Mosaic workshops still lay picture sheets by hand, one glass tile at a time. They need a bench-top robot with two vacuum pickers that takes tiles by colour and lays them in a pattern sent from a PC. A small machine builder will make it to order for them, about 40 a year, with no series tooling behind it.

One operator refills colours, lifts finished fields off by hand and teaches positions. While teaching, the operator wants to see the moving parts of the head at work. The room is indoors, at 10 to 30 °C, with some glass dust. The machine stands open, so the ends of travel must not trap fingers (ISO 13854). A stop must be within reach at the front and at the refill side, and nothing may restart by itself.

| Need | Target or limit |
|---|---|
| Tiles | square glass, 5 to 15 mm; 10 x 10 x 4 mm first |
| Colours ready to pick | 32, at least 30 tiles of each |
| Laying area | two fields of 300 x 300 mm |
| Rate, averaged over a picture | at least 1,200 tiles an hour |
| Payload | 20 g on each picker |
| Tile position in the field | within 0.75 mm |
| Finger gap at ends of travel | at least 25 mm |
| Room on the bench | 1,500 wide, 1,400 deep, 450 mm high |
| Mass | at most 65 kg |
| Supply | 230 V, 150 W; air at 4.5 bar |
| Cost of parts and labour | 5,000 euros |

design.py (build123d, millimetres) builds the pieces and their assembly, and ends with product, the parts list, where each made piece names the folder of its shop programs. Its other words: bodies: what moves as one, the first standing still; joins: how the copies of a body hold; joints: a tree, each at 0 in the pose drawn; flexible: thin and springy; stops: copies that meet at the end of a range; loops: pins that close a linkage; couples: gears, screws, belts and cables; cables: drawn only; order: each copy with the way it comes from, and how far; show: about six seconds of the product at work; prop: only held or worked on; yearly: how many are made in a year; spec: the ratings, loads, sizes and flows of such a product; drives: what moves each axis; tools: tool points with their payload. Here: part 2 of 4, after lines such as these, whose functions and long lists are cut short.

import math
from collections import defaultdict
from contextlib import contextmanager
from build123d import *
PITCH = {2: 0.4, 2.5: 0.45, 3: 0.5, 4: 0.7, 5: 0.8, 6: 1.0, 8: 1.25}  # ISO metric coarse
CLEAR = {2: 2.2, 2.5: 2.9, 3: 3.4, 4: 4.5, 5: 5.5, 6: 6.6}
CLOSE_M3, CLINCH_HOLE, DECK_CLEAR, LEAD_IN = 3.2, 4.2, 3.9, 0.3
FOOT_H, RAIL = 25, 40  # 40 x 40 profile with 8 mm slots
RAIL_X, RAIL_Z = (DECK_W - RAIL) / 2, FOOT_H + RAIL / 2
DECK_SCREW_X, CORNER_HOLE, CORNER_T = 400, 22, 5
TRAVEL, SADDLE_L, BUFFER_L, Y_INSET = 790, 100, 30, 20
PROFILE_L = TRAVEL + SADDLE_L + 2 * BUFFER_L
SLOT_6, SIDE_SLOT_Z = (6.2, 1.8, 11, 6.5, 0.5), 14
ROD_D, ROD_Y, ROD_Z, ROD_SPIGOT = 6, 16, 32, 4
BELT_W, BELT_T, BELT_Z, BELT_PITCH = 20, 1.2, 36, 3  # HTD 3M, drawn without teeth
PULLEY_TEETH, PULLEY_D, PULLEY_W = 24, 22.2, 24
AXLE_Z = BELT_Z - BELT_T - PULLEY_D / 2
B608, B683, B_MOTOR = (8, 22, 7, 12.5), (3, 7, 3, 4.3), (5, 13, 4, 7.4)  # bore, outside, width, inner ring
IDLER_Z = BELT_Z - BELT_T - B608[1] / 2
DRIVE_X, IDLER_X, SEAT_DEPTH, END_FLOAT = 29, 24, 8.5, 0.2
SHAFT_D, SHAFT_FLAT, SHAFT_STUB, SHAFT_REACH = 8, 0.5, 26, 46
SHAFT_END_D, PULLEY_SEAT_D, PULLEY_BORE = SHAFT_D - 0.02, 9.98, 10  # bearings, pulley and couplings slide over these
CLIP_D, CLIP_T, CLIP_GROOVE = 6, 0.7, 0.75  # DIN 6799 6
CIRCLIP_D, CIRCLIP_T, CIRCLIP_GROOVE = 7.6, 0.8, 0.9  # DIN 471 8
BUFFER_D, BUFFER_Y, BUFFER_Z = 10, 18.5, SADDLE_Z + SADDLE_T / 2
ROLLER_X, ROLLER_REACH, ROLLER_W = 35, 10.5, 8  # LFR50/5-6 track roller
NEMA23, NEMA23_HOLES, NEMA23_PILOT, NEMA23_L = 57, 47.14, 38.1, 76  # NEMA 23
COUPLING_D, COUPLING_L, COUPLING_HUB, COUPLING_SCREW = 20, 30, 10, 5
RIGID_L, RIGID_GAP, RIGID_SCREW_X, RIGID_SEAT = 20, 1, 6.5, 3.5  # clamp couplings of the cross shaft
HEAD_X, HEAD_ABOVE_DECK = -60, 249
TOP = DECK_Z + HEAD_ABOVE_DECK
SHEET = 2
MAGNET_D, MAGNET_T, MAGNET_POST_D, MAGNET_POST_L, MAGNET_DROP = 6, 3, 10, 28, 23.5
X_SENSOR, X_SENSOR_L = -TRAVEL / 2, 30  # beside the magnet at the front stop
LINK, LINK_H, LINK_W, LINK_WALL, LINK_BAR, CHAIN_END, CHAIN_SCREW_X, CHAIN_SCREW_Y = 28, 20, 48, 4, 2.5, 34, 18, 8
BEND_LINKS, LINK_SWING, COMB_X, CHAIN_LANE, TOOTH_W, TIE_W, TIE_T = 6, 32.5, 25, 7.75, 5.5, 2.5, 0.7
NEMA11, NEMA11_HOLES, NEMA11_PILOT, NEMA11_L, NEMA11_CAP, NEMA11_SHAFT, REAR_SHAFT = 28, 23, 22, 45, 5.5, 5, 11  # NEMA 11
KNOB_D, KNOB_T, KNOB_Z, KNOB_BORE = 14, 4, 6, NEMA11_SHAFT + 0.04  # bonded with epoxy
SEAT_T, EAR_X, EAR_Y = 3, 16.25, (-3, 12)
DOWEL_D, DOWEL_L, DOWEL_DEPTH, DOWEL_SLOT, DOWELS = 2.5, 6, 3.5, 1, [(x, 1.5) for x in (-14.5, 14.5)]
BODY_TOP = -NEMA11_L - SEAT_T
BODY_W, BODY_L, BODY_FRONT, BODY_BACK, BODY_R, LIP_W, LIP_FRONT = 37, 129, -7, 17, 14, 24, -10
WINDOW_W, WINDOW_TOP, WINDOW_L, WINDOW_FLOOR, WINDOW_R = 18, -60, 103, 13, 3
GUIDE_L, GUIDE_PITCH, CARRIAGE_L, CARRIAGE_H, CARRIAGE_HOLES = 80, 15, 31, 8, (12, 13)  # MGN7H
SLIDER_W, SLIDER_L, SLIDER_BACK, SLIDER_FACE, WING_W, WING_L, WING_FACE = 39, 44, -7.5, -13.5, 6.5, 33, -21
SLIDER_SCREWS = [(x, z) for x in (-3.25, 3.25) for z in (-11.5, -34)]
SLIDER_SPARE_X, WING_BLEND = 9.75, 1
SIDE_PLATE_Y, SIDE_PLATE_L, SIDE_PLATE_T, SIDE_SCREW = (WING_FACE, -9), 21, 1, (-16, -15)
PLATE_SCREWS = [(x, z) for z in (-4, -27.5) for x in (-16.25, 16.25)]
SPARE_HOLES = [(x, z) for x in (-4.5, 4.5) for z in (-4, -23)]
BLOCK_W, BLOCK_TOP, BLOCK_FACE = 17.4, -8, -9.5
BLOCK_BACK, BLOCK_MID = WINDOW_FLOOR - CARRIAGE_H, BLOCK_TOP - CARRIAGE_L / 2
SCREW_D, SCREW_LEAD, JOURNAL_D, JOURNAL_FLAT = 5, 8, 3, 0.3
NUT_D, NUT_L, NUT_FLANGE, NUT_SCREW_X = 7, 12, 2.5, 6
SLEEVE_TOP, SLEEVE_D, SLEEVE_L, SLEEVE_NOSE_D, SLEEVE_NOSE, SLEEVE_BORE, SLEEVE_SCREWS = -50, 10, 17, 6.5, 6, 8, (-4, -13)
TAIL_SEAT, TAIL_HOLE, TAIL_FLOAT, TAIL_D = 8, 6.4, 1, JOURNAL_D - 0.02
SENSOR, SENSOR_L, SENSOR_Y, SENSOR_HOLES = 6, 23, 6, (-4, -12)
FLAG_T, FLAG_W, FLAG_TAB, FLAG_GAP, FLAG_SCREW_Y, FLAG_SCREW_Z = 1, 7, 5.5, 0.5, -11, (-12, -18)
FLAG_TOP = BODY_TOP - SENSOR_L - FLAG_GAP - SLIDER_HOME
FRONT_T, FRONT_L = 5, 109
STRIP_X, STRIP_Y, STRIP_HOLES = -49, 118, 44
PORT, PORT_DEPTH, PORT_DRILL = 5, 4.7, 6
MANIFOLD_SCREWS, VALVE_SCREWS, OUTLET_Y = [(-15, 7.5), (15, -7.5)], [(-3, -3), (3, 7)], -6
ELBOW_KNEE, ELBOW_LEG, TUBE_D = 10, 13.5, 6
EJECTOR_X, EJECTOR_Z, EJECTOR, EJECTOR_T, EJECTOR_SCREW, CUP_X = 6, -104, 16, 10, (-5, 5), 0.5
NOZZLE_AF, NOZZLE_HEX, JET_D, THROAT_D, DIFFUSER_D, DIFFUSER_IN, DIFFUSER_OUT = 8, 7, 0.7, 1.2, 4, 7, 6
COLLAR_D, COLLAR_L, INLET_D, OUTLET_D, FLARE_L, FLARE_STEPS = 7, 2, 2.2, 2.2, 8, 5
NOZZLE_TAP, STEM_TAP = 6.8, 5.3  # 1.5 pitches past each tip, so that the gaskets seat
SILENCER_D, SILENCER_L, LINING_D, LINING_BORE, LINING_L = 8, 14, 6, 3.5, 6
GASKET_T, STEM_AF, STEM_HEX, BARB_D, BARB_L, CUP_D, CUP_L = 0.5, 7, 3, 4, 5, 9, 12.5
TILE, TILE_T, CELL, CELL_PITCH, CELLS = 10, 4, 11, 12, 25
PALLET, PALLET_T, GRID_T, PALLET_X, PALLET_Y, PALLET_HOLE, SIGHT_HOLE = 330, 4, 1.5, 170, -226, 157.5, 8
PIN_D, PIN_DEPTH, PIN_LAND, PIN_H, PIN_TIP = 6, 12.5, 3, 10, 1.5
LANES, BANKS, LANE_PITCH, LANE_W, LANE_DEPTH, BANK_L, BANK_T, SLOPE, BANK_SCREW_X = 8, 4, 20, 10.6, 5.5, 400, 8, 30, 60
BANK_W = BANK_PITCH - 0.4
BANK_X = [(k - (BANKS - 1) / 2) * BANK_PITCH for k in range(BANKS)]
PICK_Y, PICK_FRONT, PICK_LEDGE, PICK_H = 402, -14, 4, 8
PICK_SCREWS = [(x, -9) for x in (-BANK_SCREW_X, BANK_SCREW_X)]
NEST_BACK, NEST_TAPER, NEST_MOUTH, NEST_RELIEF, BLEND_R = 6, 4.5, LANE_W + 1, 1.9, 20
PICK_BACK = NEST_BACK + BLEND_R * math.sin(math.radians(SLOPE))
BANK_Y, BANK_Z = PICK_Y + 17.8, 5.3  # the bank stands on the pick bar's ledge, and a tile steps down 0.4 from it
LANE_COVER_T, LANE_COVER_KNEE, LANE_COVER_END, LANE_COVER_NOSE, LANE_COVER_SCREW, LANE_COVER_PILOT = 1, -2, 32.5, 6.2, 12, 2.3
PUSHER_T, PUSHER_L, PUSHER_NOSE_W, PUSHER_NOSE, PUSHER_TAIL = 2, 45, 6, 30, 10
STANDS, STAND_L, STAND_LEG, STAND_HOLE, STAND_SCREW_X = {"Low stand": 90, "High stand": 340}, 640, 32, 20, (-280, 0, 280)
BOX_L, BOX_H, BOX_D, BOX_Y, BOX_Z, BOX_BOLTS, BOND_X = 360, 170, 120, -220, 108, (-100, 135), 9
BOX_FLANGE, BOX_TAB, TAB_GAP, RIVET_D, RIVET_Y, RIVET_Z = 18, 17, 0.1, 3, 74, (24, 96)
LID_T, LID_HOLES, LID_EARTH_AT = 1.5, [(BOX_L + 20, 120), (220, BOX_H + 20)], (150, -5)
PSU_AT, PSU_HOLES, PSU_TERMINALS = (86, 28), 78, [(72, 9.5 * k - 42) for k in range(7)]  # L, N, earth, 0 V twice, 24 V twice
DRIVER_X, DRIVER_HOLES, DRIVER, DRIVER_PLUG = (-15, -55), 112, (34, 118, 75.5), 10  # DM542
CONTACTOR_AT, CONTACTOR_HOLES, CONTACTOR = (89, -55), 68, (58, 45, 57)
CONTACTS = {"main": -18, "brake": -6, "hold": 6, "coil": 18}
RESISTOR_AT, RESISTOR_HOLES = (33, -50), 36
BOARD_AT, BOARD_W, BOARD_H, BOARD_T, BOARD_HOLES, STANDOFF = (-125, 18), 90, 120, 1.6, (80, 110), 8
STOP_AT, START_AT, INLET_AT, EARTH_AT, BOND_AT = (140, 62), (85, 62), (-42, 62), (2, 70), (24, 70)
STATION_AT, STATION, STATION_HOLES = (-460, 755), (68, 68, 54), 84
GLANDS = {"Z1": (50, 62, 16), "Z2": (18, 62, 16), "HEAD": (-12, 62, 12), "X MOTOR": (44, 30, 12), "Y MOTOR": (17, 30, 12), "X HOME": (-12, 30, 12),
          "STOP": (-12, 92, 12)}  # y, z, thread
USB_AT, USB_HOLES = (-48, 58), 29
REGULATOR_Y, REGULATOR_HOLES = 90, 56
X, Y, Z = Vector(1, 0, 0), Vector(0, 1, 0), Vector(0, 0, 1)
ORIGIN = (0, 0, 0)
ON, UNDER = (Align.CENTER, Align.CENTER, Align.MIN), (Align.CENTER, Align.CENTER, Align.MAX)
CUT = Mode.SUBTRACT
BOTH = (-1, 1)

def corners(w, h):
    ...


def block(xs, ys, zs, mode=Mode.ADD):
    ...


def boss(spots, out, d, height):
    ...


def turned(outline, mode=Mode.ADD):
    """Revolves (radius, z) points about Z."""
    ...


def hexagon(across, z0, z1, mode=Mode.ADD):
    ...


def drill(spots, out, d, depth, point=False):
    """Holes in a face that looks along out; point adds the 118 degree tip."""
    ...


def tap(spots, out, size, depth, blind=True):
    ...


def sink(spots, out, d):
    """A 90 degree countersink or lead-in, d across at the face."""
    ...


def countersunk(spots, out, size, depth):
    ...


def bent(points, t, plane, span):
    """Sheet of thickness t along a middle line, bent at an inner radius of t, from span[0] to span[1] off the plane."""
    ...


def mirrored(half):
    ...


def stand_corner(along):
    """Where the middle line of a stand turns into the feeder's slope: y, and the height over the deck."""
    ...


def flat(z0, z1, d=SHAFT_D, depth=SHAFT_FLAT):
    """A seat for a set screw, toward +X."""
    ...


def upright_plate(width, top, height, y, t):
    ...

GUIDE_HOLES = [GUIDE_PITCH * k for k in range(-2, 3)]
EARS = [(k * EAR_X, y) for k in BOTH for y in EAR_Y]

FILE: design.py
def make_motor_plate():
    """One dowel locates it in a reamed hole; the other clocks it in a slot, which takes up the scatter of their distance."""
    with BuildPart() as plate:
        with BuildSketch() as outline:
            half = [(NEMA11 / 2 + 1, -NEMA11 / 2 - 1), (NEMA11 / 2 + 1, BODY_FRONT - 2), (BODY_W / 2, BODY_FRONT), (BODY_W / 2, BODY_BACK)]
            Polygon(*mirrored(half), align=None)
            fillet(outline.vertices(), 2)
            with Locations(DOWELS[1]):
                SlotCenterToCenter(DOWEL_SLOT, DOWEL_D, mode=CUT)
        extrude(amount=SEAT_T)
        drill([(0, 0, SEAT_T)], Z, NEMA11_PILOT, SEAT_T)  # NEMA 11 pilot, H7
        drill([(*DOWELS[0], SEAT_T)], Z, DOWEL_D, SEAT_T)
        countersunk([(x, y, 0) for x, y in corners(NEMA11_HOLES, NEMA11_HOLES)], -Z, 2.5, SEAT_T)
        drill([(x, y, SEAT_T) for x, y in EARS], Z, CLEAR[2], SEAT_T)
    return plate.part


def make_z_coupling():
    r, nose, length = SLEEVE_D / 2, SLEEVE_NOSE_D / 2, SLEEVE_L + SLEEVE_NOSE
    with BuildPart() as sleeve:
        turned([(0, 0), (r, 0), (r, 1 - SLEEVE_L), (nose, -SLEEVE_L), (nose, LEAD_IN - length), (nose - LEAD_IN, -length), (0, -length)])
        drill([ORIGIN], Z, NEMA11_SHAFT, SLEEVE_BORE + 0.5, point=True)
        drill([ORIGIN], Z, JOURNAL_D, length)
        sink([ORIGIN], Z, NEMA11_SHAFT + 2 * LEAD_IN)
        tap([(r, 0, z) for z in SLEEVE_SCREWS], X, 3, r, blind=False)
    return sleeve.part


def make_knob():
    with BuildPart() as knob:
        Cylinder(KNOB_D / 2, KNOB_T, align=ON)
        chamfer(knob.edges().group_by(Axis.Z)[-1], 0.5)
        drill([(0, 0, KNOB_T)], Z, KNOB_BORE, KNOB_T)
    return knob.part


def make_nut_block():
    """It lies between the rail's carriage and the slider. Its origin is on the screw's axis, at the carriage's middle."""
    half = CARRIAGE_L / 2
    with BuildPart() as holder:
        block((-BLOCK_W / 2, BLOCK_W / 2), (BLOCK_FACE, BLOCK_BACK), (-half, half))
        drill([(0, 0, -half)], -Z, NUT_D, CARRIAGE_L)
        sink([(0, 0, -half)], -Z, NUT_D + 2 * LEAD_IN)
        tap([(k * NUT_SCREW_X, 0, -half) for k in BOTH], -Z, 2, 4.2)
        bolts = [(x, BLOCK_FACE, z) for x, z in corners(*CARRIAGE_HOLES)]
        drill(bolts, -Y, CLEAR[2], BLOCK_BACK - BLOCK_FACE)
        drill(bolts, -Y, 4, 4.5)
        tap([(x, BLOCK_FACE, z - BLOCK_MID) for x, z in SLIDER_SCREWS], -Y, 2, 3.8)
    return holder.part


def make_slider():
    """It bridges the body's lips; the ledge at its top locates it on the nut block."""
    side, full = SLIDER_W / 2, (-SLIDER_L, 0)
    with BuildPart() as slider:
        block((-side, side), (SLIDER_FACE, SLIDER_BACK), full)
        for k in BOTH:
            block((k * (side - WING_W), k * side), (WING_FACE, SLIDER_FACE), (-WING_L, 0))
            block((k * (WINDOW_W / 2 - 0.5), k * (LIP_W / 2 + 0.5)), (LIP_FRONT - 0.5, SLIDER_BACK), full, CUT)
        block((-WINDOW_W / 2, WINDOW_W / 2), (BLOCK_FACE, SLIDER_BACK), (-SLIDER_L, BLOCK_TOP), CUT)
        fillet(slider.edges().filter_by(Axis.Y).filter_by(lambda e: abs(e.center().X) > side - 0.1), 1.5)
        fillet(slider.edges().filter_by(Axis.Z).filter_by(lambda e: abs(e.center().Y - SLIDER_FACE) + abs(abs(e.center().X) - side + WING_W) < 0.1), WING_BLEND)
        tap([(x, WING_FACE, z) for x, z in PLATE_SCREWS], -Y, 3, 6.5)
        holes = [(u, SLIDER_FACE, z) for x, z in SLIDER_SCREWS for u in (x, math.copysign(SLIDER_SPARE_X, x))]
        drill(holes, -Y, CLEAR[2], BLOCK_FACE - SLIDER_FACE)
        drill(holes, -Y, 4.4, 2.1)
        tap([(-side, FLAG_SCREW_Y, z) for z in FLAG_SCREW_Z], -X, 2, 4)
        tap([(side, *SIDE_SCREW)], X, 2, 4)
    return slider.part


def make_side_plate():
    with BuildPart() as plate:
        block((0, SIDE_PLATE_T), SIDE_PLATE_Y, (-SIDE_PLATE_L, 0))
        fillet(plate.edges().filter_by(Axis.X), 2)
        drill([(SIDE_PLATE_T, *SIDE_SCREW)], X, CLEAR[2], SIDE_PLATE_T)
    return plate.part


def make_home_flag():
    """Its tab faces the sensor and switches it about 1 before the upper stop; the slots set that point."""
    high, low, tab = FLAG_SCREW_Z[0] + 3.5, FLAG_SCREW_Z[1] - 3.5, FLAG_TOP - FLAG_T / 2
    front, back = FLAG_SCREW_Y - 3, SENSOR_Y + FLAG_W / 2
    with BuildPart() as flag:
        bent([(-FLAG_T / 2, low), (-FLAG_T / 2, tab), (-FLAG_TAB, tab)], FLAG_T, Plane.XZ, (-back, -front))
        block((-2 * FLAG_TAB, FLAG_T), (front, back - FLAG_W), (high, 0), CUT)
        with BuildSketch(Plane.YZ), Locations(*[(FLAG_SCREW_Y, z) for z in FLAG_SCREW_Z]):
            SlotCenterToCenter(1.2, CLEAR[2], rotation=90)
        extrude(amount=-FLAG_T, mode=CUT)
    return flag.part


EJECTOR_BOLT = (EJECTOR_X + EJECTOR_SCREW[0], EJECTOR_Z + EJECTOR_SCREW[1])


def make_front_plate():
    """Of polycarbonate, since its screws stand so near the edges that acrylic would crack."""
    with BuildPart() as plate:
        upright_plate(SLIDER_W, 0, FRONT_L, 0, FRONT_T)
        drill([(x, 0, z) for x, z in PLATE_SCREWS + SPARE_HOLES + [EJECTOR_BOLT]], -Y, CLOSE_M3, FRONT_T)
    return plate.part


# ---------------------------------------------------------------- picker
def make_ejector_body():
    """The jet crosses the chamber from right to left and draws the air out of the cup below."""
    half = EJECTOR / 2
    with BuildPart() as body:
        with BuildSketch(Plane.XZ):
            RectangleRounded(EJECTOR, EJECTOR, 0.5)
        extrude(amount=EJECTOR_T / 2, both=True)
        drill([(-half, 0, 0)], -X, DIFFUSER_D, EJECTOR)
        tap([(half, 0, 0)], X, 6, NOZZLE_TAP, blind=False)
        drill([(half, 0, 0)], X, 6 - PITCH[6], NOZZLE_TAP + 1.6, point=True)
        drill([(CUP_X, 0, -half)], -Z, PORT - PITCH[PORT], STEM_TAP + 1.3, point=True)
        tap([(CUP_X, 0, -half)], -Z, PORT, STEM_TAP, blind=False)
        drill([(EJECTOR_SCREW[0], -EJECTOR_T / 2, EJECTOR_SCREW[1])], -Y, CLOSE_M3, EJECTOR_T)
    return body.part


def make_nozzle():
    """M6 into the ejector, M5 inside for the elbow."""
    with BuildPart() as nozzle:
        hexagon(NOZZLE_AF, 0, NOZZLE_HEX - COLLAR_L)
        boss([ORIGIN], Z, COLLAR_D, NOZZLE_HEX)
        turned([(0, 0), (2.35, 0), (2.35, -1.5), (3, -1.5), (3, -4.9), (2.4, -5.5), (1.3, -5.5), (1.3, -7.5), (0.7, -8.5), (0, -8.5)])
        mouth = [(0, 0, NOZZLE_HEX)]
        drill(mouth, Z, PORT - PITCH[PORT], PORT_DRILL, point=True)
        tap(mouth, Z, PORT, PORT_DEPTH, blind=False)
        drill(mouth, Z, 1.5, NOZZLE_HEX + 6, point=True)
        drill(mouth, Z, JET_D, NOZZLE_HEX + 8.5)
    return nozzle.part


def make_diffuser():
    """Entry cone, mixing throat and a slow flare. Epoxy holds and seals it in the ejector; its M5 end carries the silencer."""
    r = (DIFFUSER_D - 0.03) / 2
    with BuildPart() as diffuser:
        turned([(0, -DIFFUSER_IN), (r - LEAD_IN, -DIFFUSER_IN), (r, 1 - DIFFUSER_IN), (r, 0), (2.5, 0), (2.5, DIFFUSER_OUT - 0.5), (2, DIFFUSER_OUT), (0, DIFFUSER_OUT)])
        drill([(0, 0, DIFFUSER_OUT)], Z, THROAT_D, DIFFUSER_IN + DIFFUSER_OUT)
        sink([(0, 0, -DIFFUSER_IN)], -Z, INLET_D)
        for k in range(FLARE_STEPS):  # a taper of 7 degrees, drilled in steps
            drill([(0, 0, DIFFUSER_OUT)], Z, OUTLET_D - (OUTLET_D - THROAT_D) * k / FLARE_STEPS, FLARE_L * (k + 1) / FLARE_STEPS, point=True)
    return diffuser.part


def make_silencer():
    """The exhaust goes straight through; a felt sleeve lines the outer half."""
    r = SILENCER_D / 2
    with BuildPart() as silencer:
        turned([(0, 0), (r, 0), (r, SILENCER_L), (0, SILENCER_L)])
        drill([ORIGIN], -Z, PORT - PITCH[PORT], SILENCER_L)
        tap([ORIGIN], -Z, PORT, DIFFUSER_OUT + 1.5, blind=False)
        drill([(0, 0, SILENCER_L)], Z, LINING_D, LINING_L)
    return silencer.part


def make_cup_stem():
    r, tip = BARB_D / 2, -STEM_HEX - BARB_L
    with BuildPart() as stem:
        hexagon(STEM_AF, -STEM_HEX, 0)
        turned([(0, 0), (1.95, 0), (1.95, 1.2), (2.5, 1.2), (2.5, 4), (2, 4.5), (0, 4.5)])
        turned([(0, -STEM_HEX), (r - 0.4, -STEM_HEX), (r - 0.4, tip + 2), (r, tip + 2), (r, tip + 1), (r - 0.5, tip), (0, tip)])
        drill([(0, 0, 4.5)], Z, 1.5, 4.5 - tip)
    return stem.part


# ---------------------------------------------------------------- pallets and feeder
def make_pallet_pin():
    """Its cone finds a pallet that is set down 2 aside."""
    r = PIN_D / 2
    with BuildPart() as pin:
        turned([(0, -PIN_DEPTH), (r, -PIN_DEPTH), (r, PIN_LAND), (PIN_TIP / 2, PIN_H), (0, PIN_H)])
    return pin.part


def make_pallet_base():
    with BuildPart() as base:
        with BuildSketch():
            RectangleRounded(PALLET, PALLET, 5)
            with Locations((PALLET_HOLE, 0)):
                SlotCenterToCenter(1.5, PIN_D + 0.2, mode=CUT)
        extrude(amount=PALLET_T)
        drill([(-PALLET_HOLE, 0, PALLET_T)], Z, PIN_D + 0.1, PALLET_T)
        tap([(x, y, PALLET_T) for x, y in corners(2 * PALLET_HOLE, 2 * PALLET_HOLE)], Z, 3, PALLET_T, blind=False)
    return base.part


def make_pallet_grid():
    with BuildPart() as grid:
        with BuildSketch(mode=Mode.PRIVATE) as outline:
            RectangleRounded(PALLET, PALLET, 5)
            with Locations(*corners(2 * PALLET_HOLE, 2 * PALLET_HOLE)):
                Circle(CLEAR[3] / 2, mode=CUT)
            with PolarLocations(PALLET_HOLE, 2):
                Circle(SIGHT_HOLE / 2, mode=CUT)  # the pins show through
        with BuildSketch(mode=Mode.PRIVATE) as cell:
            Rectangle(CELL, CELL)
        cells = [place * cell.wire() for place in GridLocations(CELL_PITCH, CELL_PITCH, CELLS, CELLS)]
        extrude(outline.face().make_holes(cells), GRID_T, dir=Z, clean=False)
    return grid.part


def make_pick_bar():
    """One for each bank. A blend brings each tile down to level, so that the next one stands behind it and not over it.
    Its origin is under the middle of the pick line."""
    with BuildSketch(Plane.YZ) as way:
        with Locations((NEST_BACK, PALLET_T + BLEND_R)):
            Circle(BLEND_R)
        with Locations((NEST_TAPER, PALLET_T)):
            Rectangle(NEST_BACK - NEST_TAPER, PICK_H, align=(Align.MIN, Align.MIN))
            Rectangle(BLEND_R, PICK_H, align=(Align.MIN, Align.MIN), mode=Mode.INTERSECT)
    with BuildPart() as entry:
        extrude(way.sketch, NEST_MOUTH / 2, both=True)
    with BuildPart() as bar:
        block((-BANK_W / 2, BANK_W / 2), (PICK_FRONT, PICK_BACK), (0, PICK_H))
        block((-BANK_W / 2, BANK_W / 2), (PICK_BACK, PICK_BACK + PICK_LEDGE), (0, BANK_Z))
        with BuildSketch(Plane.XY.offset(PALLET_T)), GridLocations(LANE_PITCH, 0, LANES, 1):
            Polygon(*mirrored([(LANE_W / 2, -TILE / 2), (LANE_W / 2, 0), (NEST_MOUTH / 2, NEST_TAPER)]), align=None)
            with Locations(*[(k * (LANE_W / 2 - 1), 1 - TILE / 2) for k in BOTH]):
                Circle(NEST_RELIEF)  # room for the tile's corners
        extrude(amount=PICK_H, mode=CUT)
        with GridLocations(LANE_PITCH, 0, LANES, 1):
            add(entry.part, mode=CUT)
        drill([(x, y, PICK_H) for x, y in PICK_SCREWS], Z, DECK_CLEAR, PICK_H)
    return bar.part


BANK_SCREWS = [(k * BANK_SCREW_X, along + STAND_HOLE) for k, along in zip(BOTH, STANDS.values())]
LANE_COVER_SCREWS = [(k * BANK_SCREW_X, LANE_COVER_SCREW) for k in BOTH]


def make_feeder_bank():
    with BuildPart() as bank:
        block((-BANK_W / 2, BANK_W / 2), (0, BANK_L), (0, BANK_T))
        with Locations((0, BANK_L / 2, BANK_T)), GridLocations(LANE_PITCH, 0, LANES, 1):
            Box(LANE_W, BANK_L, LANE_DEPTH, align=UNDER, mode=CUT)
        drill([(x, y, BANK_T) for x, y in BANK_SCREWS], Z, 4, BANK_T)
        drill([(x, y, BANK_T) for x, y in LANE_COVER_SCREWS], Z, LANE_COVER_PILOT, BANK_T)
    return bank.part


def make_lane_cover():
    """Its nose follows the blend and holds the second tile down; it ends 1 behind the tile that is picked."""
    middle, turn = LANE_COVER_T / 2, math.radians(SLOPE / 2)
    nose = (LANE_COVER_KNEE - LANE_COVER_NOSE * math.cos(turn), middle + LANE_COVER_NOSE * math.sin(turn))
    with BuildPart() as cover:
        bent([nose, (LANE_COVER_KNEE, middle), (LANE_COVER_END, middle)], LANE_COVER_T, Plane.YZ, (-BANK_W / 2, BANK_W / 2))
        drill([(x, y, LANE_COVER_T) for x, y in LANE_COVER_SCREWS], Z, CLOSE_M3, LANE_COVER_T)
    return cover.part


def make_lane_pusher():
    """It slides behind the tiles and seats the last ones. Its tail is its grip, and stops it on the cover short of the cup."""
    with BuildPart() as pusher:
        bent([(0, PUSHER_T / 2), (PUSHER_L, PUSHER_T / 2), (PUSHER_L, PUSHER_TAIL)], PUSHER_T, Plane.YZ, (-TILE / 2, TILE / 2))
        for k in BOTH:
            block((k * PUSHER_NOSE_W / 2, k * TILE), (0, PUSHER_NOSE), (0, PUSHER_T), CUT)
    return pusher.part


UPHILL, OFF_SLOPE = Y.rotate(Axis.X, SLOPE), Z.rotate(Axis.X, SLOPE)


def stand_nuts(along):
    """Under a stand's sloping flange."""
    middle = Z * stand_corner(along)[1] + UPHILL * STAND_HOLE - OFF_SLOPE * SHEET / 2
    return [middle + X * (bank + x) for bank in BANK_X for x, y in BANK_SCREWS if y == along + STAND_HOLE]


def feeder_stand(along):
    height = stand_corner(along)[1]
    with BuildPart() as stand:
        line = [(-STAND_LEG, SHEET / 2), (0, SHEET / 2), (0, height), (STAND_LEG * UPHILL.Y, height + STAND_LEG * UPHILL.Z)]
        bent(line, SHEET, Plane.YZ, (-STAND_L / 2, STAND_L / 2))
        drill([(x, -STAND_HOLE, SHEET) for x in STAND_SCREW_X], Z, DECK_CLEAR, SHEET)
        drill(stand_nuts(along), -OFF_SLOPE, CLINCH_HOLE, SHEET)
    return stand.part


def make_low_stand():
    return feeder_stand(STANDS["Low stand"])


def make_high_stand():
    return feeder_stand(STANDS["High stand"])


# ---------------------------------------------------------------- controls
BOARD_POSTS = [(BOARD_AT[0] + x, BOARD_AT[1] + y) for x, y in corners(*BOARD_HOLES)]
PSU_SCREWS = [(PSU_AT[0] + k * PSU_HOLES / 2, PSU_AT[1]) for k in BOTH]
UNIT_STUDS = ([(x, k * DRIVER_HOLES / 2) for x in DRIVER_X for k in BOTH] + [(CONTACTOR_AT[0] + k * CONTACTOR_HOLES / 2, CONTACTOR_AT[1]) for k in BOTH]
              + [(RESISTOR_AT[0], RESISTOR_AT[1] + k * RESISTOR_HOLES / 2) for k in BOTH])
INLET_SCREWS = [(INLET_AT[0] + k * 20, INLET_AT[1]) for k in BOTH]
LID_SCREWS = [spot for size in LID_HOLES for spot in corners(*size)]
TAB_X, RIVETS = BOX_L / 2 + TAB_GAP + SHEET, [(k * RIVET_Y, z) for k in BOTH for z in RIVET_Z]
USB_SCREWS = [(-BOX_L / 2, USB_AT[0] + k * USB_HOLES / 2, USB_AT[1]) for k in BOTH]


def make_control_box():
    """Tabs on the top and bottom walls wrap the corners and are riveted to the ends; the lid screws to all four walls."""
    end, side, floor, rim, tab = (BOX_L - SHEET) / 2, (BOX_H - SHEET) / 2, SHEET / 2, BOX_D - SHEET / 2, TAB_X - SHEET / 2
    with BuildPart() as box:
        bent(mirrored([(tab, BOX_TAB - BOX_H / 2), (tab, -side)]), SHEET, Plane.XY, (2 * SHEET + 0.5, BOX_D - 2 * SHEET - 0.5))
        mirror(about=Plane.XZ)
        bent(mirrored([(BOX_L / 2 + BOX_FLANGE, rim), (end, rim), (end, floor)]), SHEET, Plane.XZ, [k * (BOX_H / 2 - 2 * SHEET) for k in BOTH])
        bent(mirrored([(BOX_H / 2 + BOX_FLANGE, rim), (side, rim), (side, floor)]), SHEET, Plane.YZ, [k * (BOX_L / 2 - 2 * SHEET) for k in BOTH])
        for k in BOTH:
            drill([(k * TAB_X, y, z) for y, z in RIVETS], X * k, RIVET_D + 0.1, 2 * SHEET + TAB_GAP)
        drill([(x, RAIL_Z - BOX_Z, SHEET) for x in (*BOX_BOLTS, BOND_X)], Z, CLEAR[6], SHEET)
        drill([(x, y, SHEET) for x, y in PSU_SCREWS], Z, CLEAR[3], SHEET)
        drill([(x, y, SHEET) for x, y in BOARD_POSTS] + [(x, y, BOX_D) for x, y in LID_SCREWS], Z, CLINCH_HOLE, SHEET)
        drill([(x, y, SHEET) for x, y in UNIT_STUDS], Z, 3, SHEET)
        drill([(x, BOX_H / 2, z) for x, z in (STOP_AT, START_AT)], Y, 22.3, SHEET)  # IEC 60947 22 mm buttons
        for y, z, d in GLANDS.values():
            drill([(-BOX_L / 2, y, z)], -X, d + 0.3, SHEET)
        drill([(BOX_L / 2, y, z) for y, z in (EARTH_AT, BOND_AT)], X, 4, SHEET)
        with BuildSketch(Plane.YZ.offset(BOX_L / 2)), Locations(INLET_AT):
            RectangleRounded(27.5, 47.5, 1)  # IEC C14 inlet with switch and fuse
        extrude(amount=-SHEET, mode=CUT)
        drill([(BOX_L / 2, y, z) for y, z in INLET_SCREWS], X, CLEAR[3], SHEET)
        with BuildSketch(Plane.YZ.offset(-BOX_L / 2)), Locations(USB_AT):
            RectangleRounded(14, 13, 1)  # USB B plug
        extrude(amount=SHEET, mode=CUT)
        drill(USB_SCREWS, -X, CLEAR[3], SHEET)
    return box.part


def make_box_lid():
    with BuildPart() as lid:
        with BuildSketch():
            RectangleRounded(BOX_L + 2 * BOX_FLANGE, BOX_H + 2 * BOX_FLANGE, 4)
            with Locations((-30, 0)), GridLocations(12, 100, 16, 2):
                SlotOverall(30, 3, rotation=90, mode=CUT)
            with Locations(*LID_SCREWS):
                Circle(DECK_CLEAR / 2, mode=CUT)
        extrude(amount=LID_T)
        drill([(*LID_EARTH_AT, LID_T)], Z, 4, LID_T)
    return lid.part


def make_controller_board():
    with BuildPart() as board:
        Box(BOARD_W, BOARD_H, BOARD_T, align=ON)
        drill([(x, y, BOARD_T) for x, y in corners(*BOARD_HOLES)], Z, CLOSE_M3, BOARD_T)
    return board.part


# ---------------------------------------------------------------- standard parts
SOCKET = {2: 1.5, 2.5: 2, 3: 2.5, 4: 3, 5: 4, 6: 5}
SMALL_SOCKET = {2.5: 1.5, 3: 2, 4: 2.5, 5: 3, 6: 4}


def shank(d, length):
    return [(0, -length), (0.38 * d, -length), (d / 2, 0.12 * d - length)]


def cross_recess(d, top):
    for xs, ys in (((-0.5 * d, 0.5 * d), (-0.1 * d, 0.1 * d)), ((-0.1 * d, 0.1 * d), (-0.5 * d, 0.5 * d))):
        block(xs, ys, (top - 0.45 * d, top), CUT)


def make_cap_screw(d, length):
    r = {2: 3.8, 2.5: 4.5, 3: 5.5, 4: 7, 5: 8.5, 6: 10}[d] / 2
    with BuildPart() as screw:
        turned(shank(d, length) + [(d / 2, 0), (r, 0), (r, 0.9 * d), (r - 0.08 * d, d), (0, d)])
        hexagon(SOCKET[d], 0.45 * d, d, CUT)
    return screw.part


def make_button_screw(d, length):
    r, h = {3: 5.7, 4: 7.6, 5: 9.5, 6: 10.5}[d] / 2, 0.55 * d
    with BuildPart() as screw:
        turned(shank(d, length) + [(d / 2, 0), (r, 0), (r, 0.15 * h), (0.9 * r, 0.4 * h), (0.68 * r, 0.76 * h), (0.4 * r, h), (0, h)])
        hexagon(SMALL_SOCKET[d] * 0.9, 0.4 * h, h, CUT)
    return screw.part


def make_pan_screw(d, length):
    r, h = {2: (2, 1.6), 2.5: (2.5, 2.1), 2.9: (2.75, 2.4), 3: (2.8, 2.4), 3.5: (3.3, 2.9)}[d]
    with BuildPart() as screw:
        turned(shank(d, length) + [(d / 2, 0), (r, 0), (r, 0.45 * h), (0.85 * r, 0.78 * h), (0.58 * r, h), (0, h)])
        cross_recess(d, h)
    return screw.part


def make_countersunk_screw(d, length):
    with BuildPart() as screw:
        turned(shank(d, length) + [(d / 2, -0.62 * d), (1.12 * d, 0), (0, 0)])
        hexagon(SMALL_SOCKET[d], -0.44 * d, 0, CUT)
    return screw.part


def make_set_screw(d, length):
    with BuildPart() as screw:
        turned(shank(d, length) + [(d / 2, 0), (0, 0)])
        hexagon(d / 2, -d / 2, 0, CUT)
    return screw.part


def make_nut(d, across, height):
    with BuildPart() as nut:
        hexagon(across, 0, height)
        drill([(0, 0, height)], Z, d, height)
    return nut.part


def make_lock_nut(d, across):
    with BuildPart() as nut:
        hexagon(across, 0, 0.8 * d)
        turned([(0, 0.8 * d), (0.47 * across, 0.8 * d), (0.4 * across, d + 1), (0, d + 1)])
        drill([(0, 0, d + 1)], Z, d, d + 1)
    return nut.part


def make_clinch_nut():
    with BuildPart() as nut:
        turned([(1.5, -0.9), (CLINCH_HOLE / 2, -0.9), (CLINCH_HOLE / 2, 0), (3.15, 0), (3.15, 1.5), (1.5, 1.5)])
    return nut.part


def make_clinch_stud(d):
    with BuildPart() as stud:
        turned([(0, 0), (d / 2, 0), (d / 2, 12 - 0.12 * d), (0.38 * d, 12), (0, 12)])
    return stud.part


def make_rivet():
    grip, r = 2 * SHEET + TAB_GAP, RIVET_D / 2
    head = [(2.6, 0), (2.2, 0.9), (1.3, 1.55), (0, 1.8)]
    with BuildPart() as rivet:
        turned([(u, -grip - v) for u, v in reversed(head)] + [(r, -grip), (r, 0)] + head)
    return rivet.part


def make_magnet():
    with BuildPart() as magnet:
        Cylinder(MAGNET_D / 2, MAGNET_T, align=ON)
    return magnet.part


def make_ring(bore, outside, height):
    with BuildPart() as ring:
        turned([(bore / 2, 0), (outside / 2, 0), (outside / 2, height), (bore / 2, height)])
    return ring.part


def make_inner_ring(bore, outside, width, race):
    with BuildPart() as ring:
        turned([(bore / 2, 0), (race / 2, 0), (race / 2, width), (bore / 2, width)])
        with Locations((0, 0, width / 2)):
            Torus(race / 2 + 0.05, width / 10 + 0.05, mode=CUT)
    return ring.part


def make_outer_ring(bore, outside, width, race):
    # The balls are drawn as one bead, which runs in the inner ring's groove
    with BuildPart() as ring:
        turned([(race / 2 + 0.05, 0), (outside / 2, 0), (outside / 2, width), (race / 2 + 0.05, width)])
        with Locations((0, 0, width / 2)):
            Torus(race / 2 + 0.05, width / 10)
    return ring.part


def make_e_clip():
    with BuildPart() as clip:
        with BuildSketch():
            Circle(6)
            Circle(CLIP_D / 2, mode=CUT)
            Rectangle(6, 5.3, align=(Align.MIN, Align.CENTER), mode=CUT)
        extrude(amount=CLIP_T)
    return clip.part


def make_circlip():
    """Pliers spread it by its lugs, and it goes on along the shaft."""
    with BuildPart() as clip:
        with BuildSketch():
            with Locations((-0.3, 0)):
                Circle(CIRCLIP_D / 2 + 1.2)
            with Locations((5.1, 0)):
                RectangleRounded(3.6, 5.6, 1.2)
            Circle(CIRCLIP_D / 2, mode=CUT)
            Rectangle(8, 0.6, align=(Align.MIN, Align.CENTER), mode=CUT)
            with Locations(*[(5.5, k * 1.5) for k in BOTH]):
                Circle(0.6, mode=CUT)
        extrude(amount=CIRCLIP_T)
    return clip.part


def make_dowel():
    with BuildPart() as pin:
        Cylinder(DOWEL_D / 2, DOWEL_L, align=ON)
        chamfer(pin.edges().filter_by(GeomType.CIRCLE), 0.25)
    return pin.part

def make_slot_nut(d, slot, width, height, length):
    """Its origin lies in the profile's face, and it slides along X."""
    # A sprung ball keeps it where it is set until its screw comes; drawn without the ball
    mouth, lip = slot[:2]
    with BuildPart() as nut:
        block((-length / 2, length / 2), (-width / 2, width / 2), (-lip - height, -lip))
        block((-length / 2, length / 2), (0.2 - mouth / 2, mouth / 2 - 0.2), (-lip, -lip + 1.2))
        drill([ORIGIN], Z, d, lip + height)
    return nut.part


def make_corner_bracket():
    with BuildPart() as bracket:
        with BuildSketch():
            Polygon((0, 0), (38, 0), (38, CORNER_T), (CORNER_T, 38), (0, 38), align=None)
        extrude(amount=14, both=True)
        block((CORNER_T, 38), (CORNER_T, 38), (-11, 11), CUT)
        drill([(CORNER_HOLE, CORNER_T, 0)], Y, CLEAR[6], CORNER_T)
        drill([(CORNER_T, CORNER_HOLE, 0)], X, CLEAR[6], CORNER_T)
    return bracket.part


def make_foot():
    with BuildPart() as foot:
        turned([(0, -FOOT_H), (17, -FOOT_H), (20, 0), (3, 0), (3, 11), (0, 11)])
    return foot.part


def make_buffer():
    with BuildPart() as buffer:
        turned([(0, -6), (2, -6), (2, 0), (BUFFER_D / 2, 0), (BUFFER_D / 2, BUFFER_L - 1), (BUFFER_D / 2 - 1, BUFFER_L), (0, BUFFER_L)])
    return buffer.part


def make_stop_spacer():
    """It stands between a Y end housing and its buffer."""
    with BuildPart() as spacer:
        hexagon(7, 0, Y_INSET)
        boss([ORIGIN], -Z, 4, 6)
        drill([(0, 0, Y_INSET)], Z, 4, 8)
    return spacer.part


# ---------------------------------------------------------------- bought drive parts
def make_roller_tyre():
    with BuildPart() as tyre:
        with BuildSketch(Plane.XZ):
            Polygon((4.01, -3.5), (8.5, -3.5), (8.5, 3.5), (4.01, 3.5), align=None)
            with Locations((ROLLER_REACH, 0)):
                Circle(ROD_D / 2, mode=CUT)
        revolve(axis=Axis.Z)
    return tyre.part


def make_pulley():
    with BuildPart() as pulley:
        with BuildSketch():
            Circle(PULLEY_D / 2)
            with PolarLocations(PULLEY_D / 2 - 0.3, PULLEY_TEETH):
                Circle(0.9, mode=CUT)
        extrude(amount=PULLEY_W / 2, both=True)
        for k in BOTH:
            boss([(0, 0, k * PULLEY_W / 2)], Z * -k, 26, 1.2)
        drill([(0, 0, PULLEY_W / 2)], Z, PULLEY_BORE, PULLEY_W)
        drill([(PULLEY_D / 2, 0, 0)], X, 4, PULLEY_D / 2)
    return pulley.part


def make_belt():
    drive, idler = PROFILE_L / 2 + DRIVE_X, -PROFILE_L / 2 - IDLER_X
    with BuildPart() as belt:
        with BuildSketch(Plane.XZ):
            for t, mode in ((BELT_T, Mode.ADD), (0, CUT)):
                big, small = PULLEY_D / 2 + t, B608[1] / 2 + t
                with BuildLine():
                    rear = ThreePointArc((drive, AXLE_Z - big), (drive + big, AXLE_Z), (drive, AXLE_Z + big))
                    front = ThreePointArc((idler, IDLER_Z + small), (idler - small, IDLER_Z), (idler, IDLER_Z - small))
                    Line(rear @ 1, front @ 0)
                    Line(front @ 1, rear @ 0)
                make_face(mode=mode)
        extrude(amount=BELT_W / 2, both=True)
    return belt.part


def make_jaw_coupling():
    # Two hubs and their spider as one solid
    r = COUPLING_D / 2
    with BuildPart() as coupling:
        Cylinder(r, COUPLING_L, align=ON)
        drill([ORIGIN], -Z, SHAFT_D, COUPLING_HUB + 1)
        drill([(0, 0, COUPLING_L)], Z, SHAFT_D, COUPLING_HUB + 1)
        for z in (COUPLING_HUB, COUPLING_L - COUPLING_HUB - 1):
            turned([(r - 1, z), (r, z), (r, z + 1), (r - 1, z + 1)], CUT)
        drill([(r, 0, z) for z in (COUPLING_SCREW, COUPLING_L - COUPLING_SCREW)], X, 4, r)
    return coupling.part


RIGID_SCREWS = [(RIGID_SCREW_X, RIGID_SEAT, k * RIGID_L / 4) for k in BOTH]


def make_clamp_coupling():
    """A slit sleeve with one screw across the slit for each shaft."""
    r = COUPLING_D / 2
    with BuildPart() as coupling:
        Cylinder(r, RIGID_L)
        drill([(0, 0, RIGID_L / 2)], Z, SHAFT_D, RIGID_L)
        block((0, r), (-0.5, 0.5), (-RIGID_L, RIGID_L), CUT)
        block((0, r), (-r, r), (-0.5, 0.5), CUT)
        drill(RIGID_SCREWS, -Y, 4.8, r)
        drill(RIGID_SCREWS, Y, CLEAR[2.5], RIGID_SEAT)
        drill(RIGID_SCREWS, Y, 2.5, RIGID_SEAT + r)
    return coupling.part


def make_axis_motor():
    with BuildPart() as motor:
        with BuildSketch():
            RectangleRounded(NEMA23, NEMA23, 4)
        extrude(amount=NEMA23_L)
        with BuildSketch(Plane.XY.offset(5)), Locations(*corners(NEMA23, NEMA23)):
            RectangleRounded(20, 20, 4)
        extrude(amount=NEMA23_L, mode=CUT)
        boss([ORIGIN], -Z, NEMA23_PILOT, 1.6)
        drill([(x, y, 5) for x, y in corners(NEMA23_HOLES, NEMA23_HOLES)], Z, 5, 5)
        turned([(0, -2), (4.03, -2), (4.03, 11.95), (17.8, 11.95), (17.8, 64.05), (4.03, 64.05), (4.03, 73), (0, 73)], CUT)
    return motor.part


def make_axis_rotor():
    with BuildPart() as rotor:
        turned([(0, -21), (4, -21), (4, 12), (17.5, 12), (17.5, 64), (4, 64), (4, 72), (0, 72)])
        flat(-21, -6)
    return rotor.part


def z_motor_section(z0, z1, corner):
    with BuildSketch(Plane.XY.offset(z0)) as section:
        Rectangle(NEMA11, NEMA11)
        chamfer(section.vertices(), corner)
    extrude(section.sketch, z1 - z0)


TIES = corners(NEMA11_HOLES, NEMA11_HOLES)


def make_z_motor_rear_cap():
    with BuildPart() as cap:
        z_motor_section(-NEMA11_CAP, 0, 1)
        chamfer(cap.edges().group_by(Axis.Z)[-1], 0.4)
        drill([(x, y, 0) for x, y in TIES], Z, 2.7, NEMA11_CAP)
        with BuildSketch(), Locations(*corners(NEMA11 + 2, NEMA11 + 2)):
            RectangleRounded(12.6, 12.6, 2.8)
        extrude(amount=-2, mode=CUT)
        drill([(0, 0, -NEMA11_CAP)], -Z, B_MOTOR[1], B_MOTOR[2])
        with BuildSketch():
            Circle(3.3)
            with PolarLocations(0, 2, angular_range=180):
                SlotOverall(10.4, 3)
        extrude(amount=-NEMA11_CAP, mode=CUT)
        with BuildSketch():
            for start in (-15, 125, 245):
                SlotArc(Edge.make_circle(8, start_angle=start, end_angle=start + 65), 1.2)
        extrude(amount=-0.4, mode=CUT)
    return cap.part


def make_z_motor_stator():
    with BuildPart() as stator:
        z_motor_section(NEMA11_CAP - NEMA11_L, -NEMA11_CAP, 1)
        drill([(x, y, 0) for x, y in TIES], Z, 2.7, NEMA11_L)
        drill([ORIGIN], Z, 16, NEMA11_L)
    return stator.part


def make_z_motor_front_cap():
    inside = NEMA11_CAP - NEMA11_L
    with BuildPart() as cap:
        z_motor_section(-NEMA11_L, inside, 1)
        boss([(0, 0, -NEMA11_L)], -Z, NEMA11_PILOT - 0.03, 2)
        drill([(x, y, inside) for x, y in TIES], Z, 2.5, NEMA11_CAP)
        drill([(0, 0, inside)], Z, B_MOTOR[1], B_MOTOR[2])
        drill([(0, 0, inside)], Z, 9, NEMA11_CAP + 2)
    return cap.part


def make_z_motor_tie():
    with BuildPart() as tie:
        turned([(0, -39.5), (1.25, -39.5), (1.25, 0), (2.1, 0), (2.1, 1), (1.4, 1.8), (0, 1.8)])
        cross_recess(2.2, 1.8)
    return tie.part


def make_z_motor_rotor():
    r, end = NEMA11_SHAFT / 2, SLEEVE_TOP - SLEEVE_BORE
    low, high = NEMA11_CAP - NEMA11_L, -NEMA11_CAP
    with BuildPart() as rotor:
        turned([(0, end), (r - LEAD_IN, end), (r, end + LEAD_IN), (r, low), (3.4, low), (3.4, low + 2), (7.7, low + 2), (7.7, high - 2), (3.4, high - 2),
                (3.4, high), (r, high), (r, REAR_SHAFT - LEAD_IN), (r - LEAD_IN, REAR_SHAFT), (0, REAR_SHAFT)])
        drill([(0, 0, REAR_SHAFT)], Z, 2.2, 2, point=True)
        flat(end, SLEEVE_TOP, NEMA11_SHAFT)
    return rotor.part


def make_z_motor_board():
    with BuildPart() as board:
        block((-NEMA11 / 2 - 5.5, -NEMA11 / 2), (-8.5, 8.5), (-3.5, -2.5))
    return board.part


def make_z_motor_socket():
    """JST PH, six ways, with its keyed plug in place."""
    with BuildPart() as socket:
        block((-NEMA11 / 2 - 5.5, -NEMA11 / 2), (-8, 8), (-10, -3.5))
        block((-NEMA11 / 2 - 5, -NEMA11 / 2 - 0.8), (-7, 7), (-12, -10))
    return socket.part


def make_lead_screw():
    """Four starts, with a journal at each end; the lower one slides in the tail bearing. Its origin is the top of the thread."""
    length = SLEEVE_TOP - SLEEVE_L - SLEEVE_NOSE - (BODY_TOP - BODY_L + TAIL_SEAT) - TAIL_FLOAT
    with BuildSketch() as section:
        Circle(SCREW_D / 2)
        with PolarLocations(SCREW_D / 2 + 0.9, 4):
            Circle(1.6, mode=CUT)
    with BuildPart() as screw:
        with Locations((0, 0, -length)):
            add(Solid.extrude_linear_with_rotation(section.face(), ORIGIN, (0, 0, length), 360 * length / SCREW_LEAD))
        boss([ORIGIN], Z, JOURNAL_D, 13)
        r, tip = TAIL_D / 2, -length - 5
        turned([(0, -length), (r, -length), (r, tip + 0.5), (r - 0.5, tip), (0, tip)])
        flat(7, 13, JOURNAL_D, JOURNAL_FLAT)
    return screw.part


def make_lead_nut():
    with BuildPart() as nut:
        with BuildSketch():
            RectangleRounded(16.5, 9, 3)
        extrude(amount=-NUT_FLANGE)
        boss([ORIGIN], Z, NUT_D - 0.1, NUT_L)
        drill([(0, 0, NUT_L)], Z, SCREW_D + 0.1, NUT_L + NUT_FLANGE)
        drill([(k * NUT_SCREW_X, 0, 0) for k in BOTH], Z, CLEAR[2], NUT_FLANGE)
    return nut.part


def guide_section(play):
    with BuildSketch(Plane.XY) as section:
        half = [(3.5, 0), (3.5, -2.6), (2.8, -3.3), (3.5, -4), (3.5, -4.8 - play)]
        Polygon(*mirrored([(x + play, y) for x, y in half]), align=None)
    return section.sketch


def make_z_rail():
    with BuildPart() as rail:
        extrude(guide_section(0), GUIDE_L / 2, both=True)
        drill([(0, -4.8, z) for z in GUIDE_HOLES], -Y, 2.4, 4.8)
        drill([(0, -4.8, z) for z in GUIDE_HOLES], -Y, 4.2, 2.3)
    return rail.part


def make_z_carriage():
    with BuildPart() as carriage:
        block((-8.5, 8.5), (-CARRIAGE_H, -1.5), (-CARRIAGE_L / 2, CARRIAGE_L / 2))
        extrude(guide_section(0.02), CARRIAGE_L, both=True, mode=CUT)
        drill([(x, -CARRIAGE_H, z) for x, z in corners(*CARRIAGE_HOLES)], -Y, 2, 2.8)
    return carriage.part


def chain_half(outer, reach):
    """The half of a link round the pin at the origin: outer cheeks with holes, or inner cheeks with pins."""
    inside, split = LINK_W / 2 - LINK_WALL, (LINK_W - LINK_WALL) / 2
    way = 1 if reach > 0 else -1
    with BuildPart() as half:
        for k in BOTH:
            y0, y1 = (split + 0.1, LINK_W / 2) if outer else (inside, split - 0.1)
            boss([(0, k * y0, 0)], Y * k, LINK_H, y1 - y0)
            block((0, reach), (k * y0, k * y1), (-LINK_H / 2, LINK_H / 2))
            block((way * (LINK_H / 2 + 0.4), reach), (k * inside, k * LINK_W / 2), (-LINK_H / 2, LINK_H / 2))
            if outer:
                drill([(0, k * y1, 0)], Y * k, 6.2, y1 - y0)
            else:
                boss([(0, k * y1, 0)], Y * k, 6, LINK_WALL / 2 - 0.2)
    return half.part


def make_chain_link():
    first, second = chain_half(True, LINK / 2), chain_half(False, -LINK / 2)
    with BuildPart() as link:
        add(first)
        with Locations((LINK, 0, 0)):
            add(second)
        for k in BOTH:
            block((LINK / 2 - 3.5, LINK / 2 + 3.5), (-LINK_W / 2, LINK_W / 2), (k * LINK_H / 2, k * (LINK_H / 2 - LINK_BAR)))
    return link.part


def make_chain_end(moving):
    """Its floor ends in a comb with a tooth for each cable."""
    cheeks, floor = chain_half(moving, -CHAIN_END), (-LINK_H / 2, LINK_BAR - LINK_H / 2)
    with BuildPart() as end:
        add(cheeks)
        chamfer(end.edges().filter_by(Axis.Y).group_by(Axis.X)[0].group_by(Axis.Z)[-1], 5)
        block((-COMB_X, -LINK / 2), (-LINK_W / 2, LINK_W / 2), floor)
        for lane in range(-2, 3):
            block((-CHAIN_END, -COMB_X), [lane * CHAIN_LANE + k * TOOTH_W / 2 for k in BOTH], floor)
        countersunk([(-CHAIN_SCREW_X, k * CHAIN_SCREW_Y, floor[1]) for k in BOTH], Z, 3, LINK_BAR)
    return end.part


def make_cable_tie():
    r, middle = 3.5, LINK_BAR - LINK_H / 2 + 3.5
    with BuildPart() as tie:
        with BuildSketch(Plane.YZ):
            for t, mode in ((TIE_T, Mode.ADD), (0, CUT)):
                with BuildLine():
                    Polyline((-r - t, middle), (-TOOTH_W / 2 - t, -LINK_H / 2 - t), (TOOTH_W / 2 + t, -LINK_H / 2 - t), (r + t, middle))
                    ThreePointArc((r + t, middle), (0, middle + r + t), (-r - t, middle))
                make_face(mode=mode)
        extrude(amount=TIE_W / 2, both=True)
    return tie.part


# ---------------------------------------------------------------- bought air and electric parts
def make_elbow_base():
    with BuildPart() as base:
        hexagon(8, 0, 4.5)
        boss([ORIGIN], -Z, PORT, 3.5)
        boss([(0, 0, 4.5)], Z, 4.4, 3)
        drill([(0, 0, 7.5)], Z, 2.4, 11)
    return base.part


def make_elbow():
    """It swivels on its base and takes a 6 mm tube along X."""
    knee = (0, 0, ELBOW_KNEE)
    with BuildPart() as elbow:
        with BuildSketch(Plane.XY.offset(ELBOW_KNEE)):
            with BuildLine():
                RadiusArc((-5, 0), (0, 5), 5)
                Polyline((0, 5), (4, 5.4), (ELBOW_LEG - 2.2, 5.4), (ELBOW_LEG - 2.2, 4.2), (ELBOW_LEG - 1.4, 4.2), (ELBOW_LEG - 1.4, 5.5), (ELBOW_LEG, 5.5), (ELBOW_LEG, 0), (-5, 0))
            make_face()
        revolve(axis=Axis(knee, X))
        boss([(0, 0, 4.5)], Z, 7.4, 4)
        drill([(ELBOW_LEG, 0, ELBOW_KNEE)], X, TUBE_D + 0.1, ELBOW_LEG - 2)
        drill([(ELBOW_LEG, 0, ELBOW_KNEE)], X, 3.5, ELBOW_LEG + 1.5)
        drill([(0, 0, 4.5)], -Z, 2.4, ELBOW_KNEE - 4.5)
        drill([(0, 0, 4.5)], -Z, 4.36, 3)
    return elbow.part


def make_port_plug():
    with BuildPart() as plug:
        hexagon(8, 0, 3)
        boss([ORIGIN], -Z, PORT, 3.5)
    return plug.part


def make_suction_cup():
    """Its neck is stretched over the stem's barb; one and a half folds give it 3 mm of compliance."""
    r, barb = CUP_D / 2, BARB_D / 2
    with BuildPart() as cup:
        turned([(barb - 0.4, 0), (r, 0), (r, -6), (3.2, -6.8), (r, -8.4), (3, -10), (r, 0.4 - CUP_L), (r, -CUP_L), (r - 0.5, -CUP_L), (2, -10), (3.5, -8.4),
                (barb, -6.6), (barb, 2 - BARB_L), (barb - 0.4, 2 - BARB_L)])
    return cup.part


def make_valve():
    with BuildPart() as valve:
        block((-5.5, 5.5), (-15, 11), (0, 13))
        block((-5, 5), (11, 30), (0, 15))
        fillet(valve.edges().filter_by(Axis.Z).group_by(Axis.Y)[0], 0.8)
        drill([(x, y, 13) for x, y in VALVE_SCREWS], Z, CLEAR[2], 13)
        drill([(0, y, 0) for y in (0, OUTLET_Y)], -Z, 2, 3)
        drill([(0, -15, 4)], -Y, 5, 1)  # manual override
        boss([(0, -14, 4)], -Y, 3, 1)
    return valve.part


def make_regulator():
    """Bracket, body, bowl, knob and gauge. Z stands off the frame, Y is up."""
    with BuildPart() as unit:
        block((-36, 36), (-10, 45), (0, SHEET))
        block((-20, 20), (15, 45), (SHEET, 42))
        boss([(0, 15, 24)], -Y, 32, 52)
        boss([(0, 45, 24)], Y, 28, 28)
        boss([(0, 30, 42)], Z, 36, 16)
        drill([(k * REGULATOR_HOLES / 2, 0, SHEET) for k in BOTH], Z, CLEAR[6], SHEET)
        for k in BOTH:
            drill([(k * 20, 30, 24)], X * k, PORT, PORT_DRILL)
        drill([(20, 30, 24)], X, 3, 40)
    return unit.part


def make_slim_sensor():
    """The cable leaves at its origin, and it senses at the far end."""
    with BuildPart() as sensor:
        Box(SENSOR, SENSOR, SENSOR_L, align=UNDER)
        chamfer(sensor.edges().filter_by(Axis.Z), 0.5)
        drill([(-SENSOR / 2, 0, z) for z in SENSOR_HOLES], -X, CLEAR[2], SENSOR)
    return sensor.part


def make_slot_sensor():
    """Its origin lies in the rail's face. A set screw wedges it under the slot's lips; the cable leaves toward +X."""
    mouth, lip = SLOT_6[:2]
    length = (-X_SENSOR_L / 2, X_SENSOR_L / 2)
    with BuildPart() as sensor:
        block(length, (-5, 5), (-lip - 4, -lip))
        block(length, (0.2 - mouth / 2, mouth / 2 - 0.2), (-lip, 0))
        drill([(X_SENSOR_L / 3, 0, 0)], Z, 3, lip + 4)
    return sensor.part


Y_SENSOR_PINS = [(10, 5, z) for z in (0, -7, -14)]


def make_y_sensor():
    """Its lower screw holds it by a thin ear."""
    with BuildPart() as sensor:
        block((0, 10), (-3, 7), (-16, 6))
        chamfer(sensor.edges().filter_by(Axis.Z), 0.5)
        block((4, 10), (-3, 3), (-16, -8), CUT)
        boss(Y_SENSOR_PINS, X, 1.2, 3)
        drill([(10, 0, z) for z in SENSOR_HOLES], X, CLEAR[2], 10)
        drill([(10, 0, SENSOR_HOLES[0])], X, 4, 6)
    return sensor.part


def make_wire_plug(length, width, height):
    """A mated pair of housings with their latch; the wires run along X."""
    with BuildPart() as plug:
        block((-length / 2, 0), (0.8 - width / 2, width / 2 - 0.8), (0.5 - height / 2, height / 2 - 0.5))
        block((-length / 6, length / 2), (-width / 2, width / 2), (-height / 2, height / 2))
        block((-length / 3, length / 4), (-1, 1), (height / 2 - 0.5, height / 2 + 0.8))
    return plug.part


def make_terminal_strip():
    with BuildPart() as strip:
        Box(9, STRIP_HOLES + 8, 3, align=ON)
        Box(9, 36, 10, align=ON)
        drill([(0, 4.2 * (k - 3.5), 10) for k in range(8)], Z, 2.8, 2)
        drill([(0, k * STRIP_HOLES / 2, 3) for k in BOTH], Z, CLEAR[3], 3)
    return strip.part


def make_power_supply():
    with BuildPart() as supply:
        Box(159, 97, 30, align=ON)
        block((65, 80), (-49, 22), (16, 30), CUT)  # terminals
        drill([(x, y, 16) for x, y in PSU_TERMINALS], Z, 6, 1.5)
        drill([(k * PSU_HOLES / 2, 0, 0) for k in BOTH], -Z, 3, 5)
    return supply.part


def make_terminal_cover():
    """Each terminal of the supply has a cell of its own, open only to its wires."""
    with BuildPart() as cover:
        block((65, 79.5), (-48, 21), (16, 24))
        with BuildSketch(Plane.XY.offset(16)), Locations(*PSU_TERMINALS):
            Rectangle(12, 8)
        extrude(amount=6.5, mode=CUT)
        drill([(x, y, 24) for x, y in PSU_TERMINALS], Z, 5, 1.5)
    return cover.part


def make_stepper_driver():
    width, length, height = DRIVER
    with BuildPart() as driver:
        Box(width, length, 4, align=ON)
        Box(width, DRIVER_HOLES - 10, height, align=ON)
        for span in ((-46, -6), (14, 46)):
            block((-5, 5), span, (height, height + DRIVER_PLUG))
        with Locations((-width / 2, 0, 8)), GridLocations(0, 10, 1, 9):
            Box(14, 6, height, align=ON, mode=CUT)
        drill([(0, k * DRIVER_HOLES / 2, 4) for k in BOTH], Z, CLEAR[3], 4)
    return driver.part


def make_contactor():
    with BuildPart() as contactor:
        Box(CONTACTOR_HOLES + 10, 14, 4, align=ON)
        Box(*CONTACTOR, align=ON)
        drill([(x, k * 15, CONTACTOR[2]) for x in CONTACTS.values() for k in BOTH], Z, 6, 3)
        drill([(k * CONTACTOR_HOLES / 2, 0, 4) for k in BOTH], Z, CLEAR[3], 4)
    return contactor.part


def make_brake_resistor():
    with BuildPart() as resistor:
        Box(16, RESISTOR_HOLES + 8, 4, align=ON)
        Box(16, RESISTOR_HOLES - 9, 16, align=ON)
        boss([(0, k * 9, 16) for k in BOTH], Z, 2, 4)
        drill([(0, k * RESISTOR_HOLES / 2, 4) for k in BOTH], Z, CLEAR[3], 4)
    return resistor.part


BUTTON_BODY = [(0, -38), (10, -38), (10, -12), (11, -12), (11, 0), (14.5, 0), (14.5, 8), (9, 8)]


def make_stop_button():
    with BuildPart() as button:
        turned(BUTTON_BODY + [(9, 14), (20, 14), (20, 20), (14, 25), (0, 26)])
    return button.part


def make_start_button():
    with BuildPart() as button:
        turned(BUTTON_BODY + [(9, 7), (0, 7)])
    return button.part


def make_stop_station():
    """The second stop button, in its own case beside the feeder. Its gland points toward -Y."""
    width, length, height = STATION
    with BuildPart() as station:
        Box(width, length, height, align=ON)
        fillet(station.edges().filter_by(Axis.Z), 6)
        Box(STATION_HOLES + 12, 16, SHEET, align=ON)
        turned([(0, height), (9, height), (9, height + 14), (20, height + 14), (20, height + 20), (14, height + 25), (0, height + 26)])
        boss([(0, -length / 2, 20)], -Y, 15, 18)
        drill([(k * STATION_HOLES / 2, 0, SHEET) for k in BOTH], Z, DECK_CLEAR, SHEET)
    return station.part


def make_mains_inlet():
    with BuildPart() as inlet:
        Box(56, 48, 4, align=ON)
        Box(46.5, 26.5, 26, align=UNDER)
        with Locations((0, 0, -26)):
            Wedge(46.5, 10, 26.5, 15, 6, 31.5, 20.5, rotation=(-90, 0, 0), align=(Align.CENTER, Align.MIN, Align.CENTER))  # the boot over its tabs
        block((-21, -3), (-12, 12), (-12, 4), CUT)
        block((10, 21), (-9, 9), (4, 7))  # switch
        drill([(0, k * 20, 4) for k in BOTH], Z, CLEAR[3], 4)
    return inlet.part


def make_gland(d, across, height):
    neck, cap = 0.4 * across, 0.56 * across
    with BuildPart() as gland:
        turned([(0, -8), (d / 2, -8), (d / 2, 1), (neck, 2), (neck, 5.5), (cap, 5.5), (cap, height - 6), (neck, height), (0, height)])
        hexagon(across, 0, 3.5)
        drill([(0, 0, height)], Z, d / 2 + 0.5, height + 8)
    return gland.part


def make_usb_socket():
    with BuildPart() as socket:
        Box(USB_HOLES + 9, 16, 8, align=ON)
        Box(17, 16, 30, align=ON)
        Box(8.5, 8, 9, align=ON, mode=CUT)
        drill([(k * USB_HOLES / 2, 0, 8) for k in BOTH], Z, 3, 8)
    return socket.part


def make_tile():
    with BuildPart() as tile:
        with BuildSketch():
            RectangleRounded(TILE, TILE, 1.2)
        extrude(amount=TILE_T)
    return tile.part


# ---------------------------------------------------------------- places, in the order of assembly
PLACES, BODIES, SCREWS = defaultdict(list), defaultdict(list), {}
JOINS, JOINTS, COUPLES, LOOPS, STOPS, DRIVES, TOOLS, ORDER = [], [], [], [], [], [], [], [[]]
STANDARDS = {"Cap screw": "ISO4762 M", "Black screw": "ISO4762 M", "Button screw": "ISO7380 M", "Pan screw": "ISO7045 M",
             "Countersunk screw": "ISO10642 M", "Set screw": "ISO4026 M", "Deck screw": "TAPPING ", "Tapping screw": "TAPPING "}
# On all that moves, screws in metal have a dry nylon patch and nuts on acrylic a nylon insert. Liquid threadlocker crazes the clear
# plates and is not used. An M3 head or nut that bears on one of them is tightened to 0.1 N m, which presses it with 10 MPa.
WORLD = Location()
HEAD = Location((HEAD_X, 0, TOP))


def spot_in(frame, spot=ORIGIN):
    return [round(v, 3) for v in (frame * Location(spot)).position]


def way_in(frame, way=Z):
    return [round(v, 5) for v in (frame * Location(way)).position - frame.position]


def copy(piece, body, *places):
    first = len(PLACES[piece]) + 1
    PLACES[piece] += places
    names = [f"{piece}-{first + k}" for k in range(len(places))]
    BODIES[body] += names
    return names


def step(names, way, travel):
    ORDER[-1].append({"put": names, "from": list(way), "travel": travel} if ORDER[-1] else {"put": names})
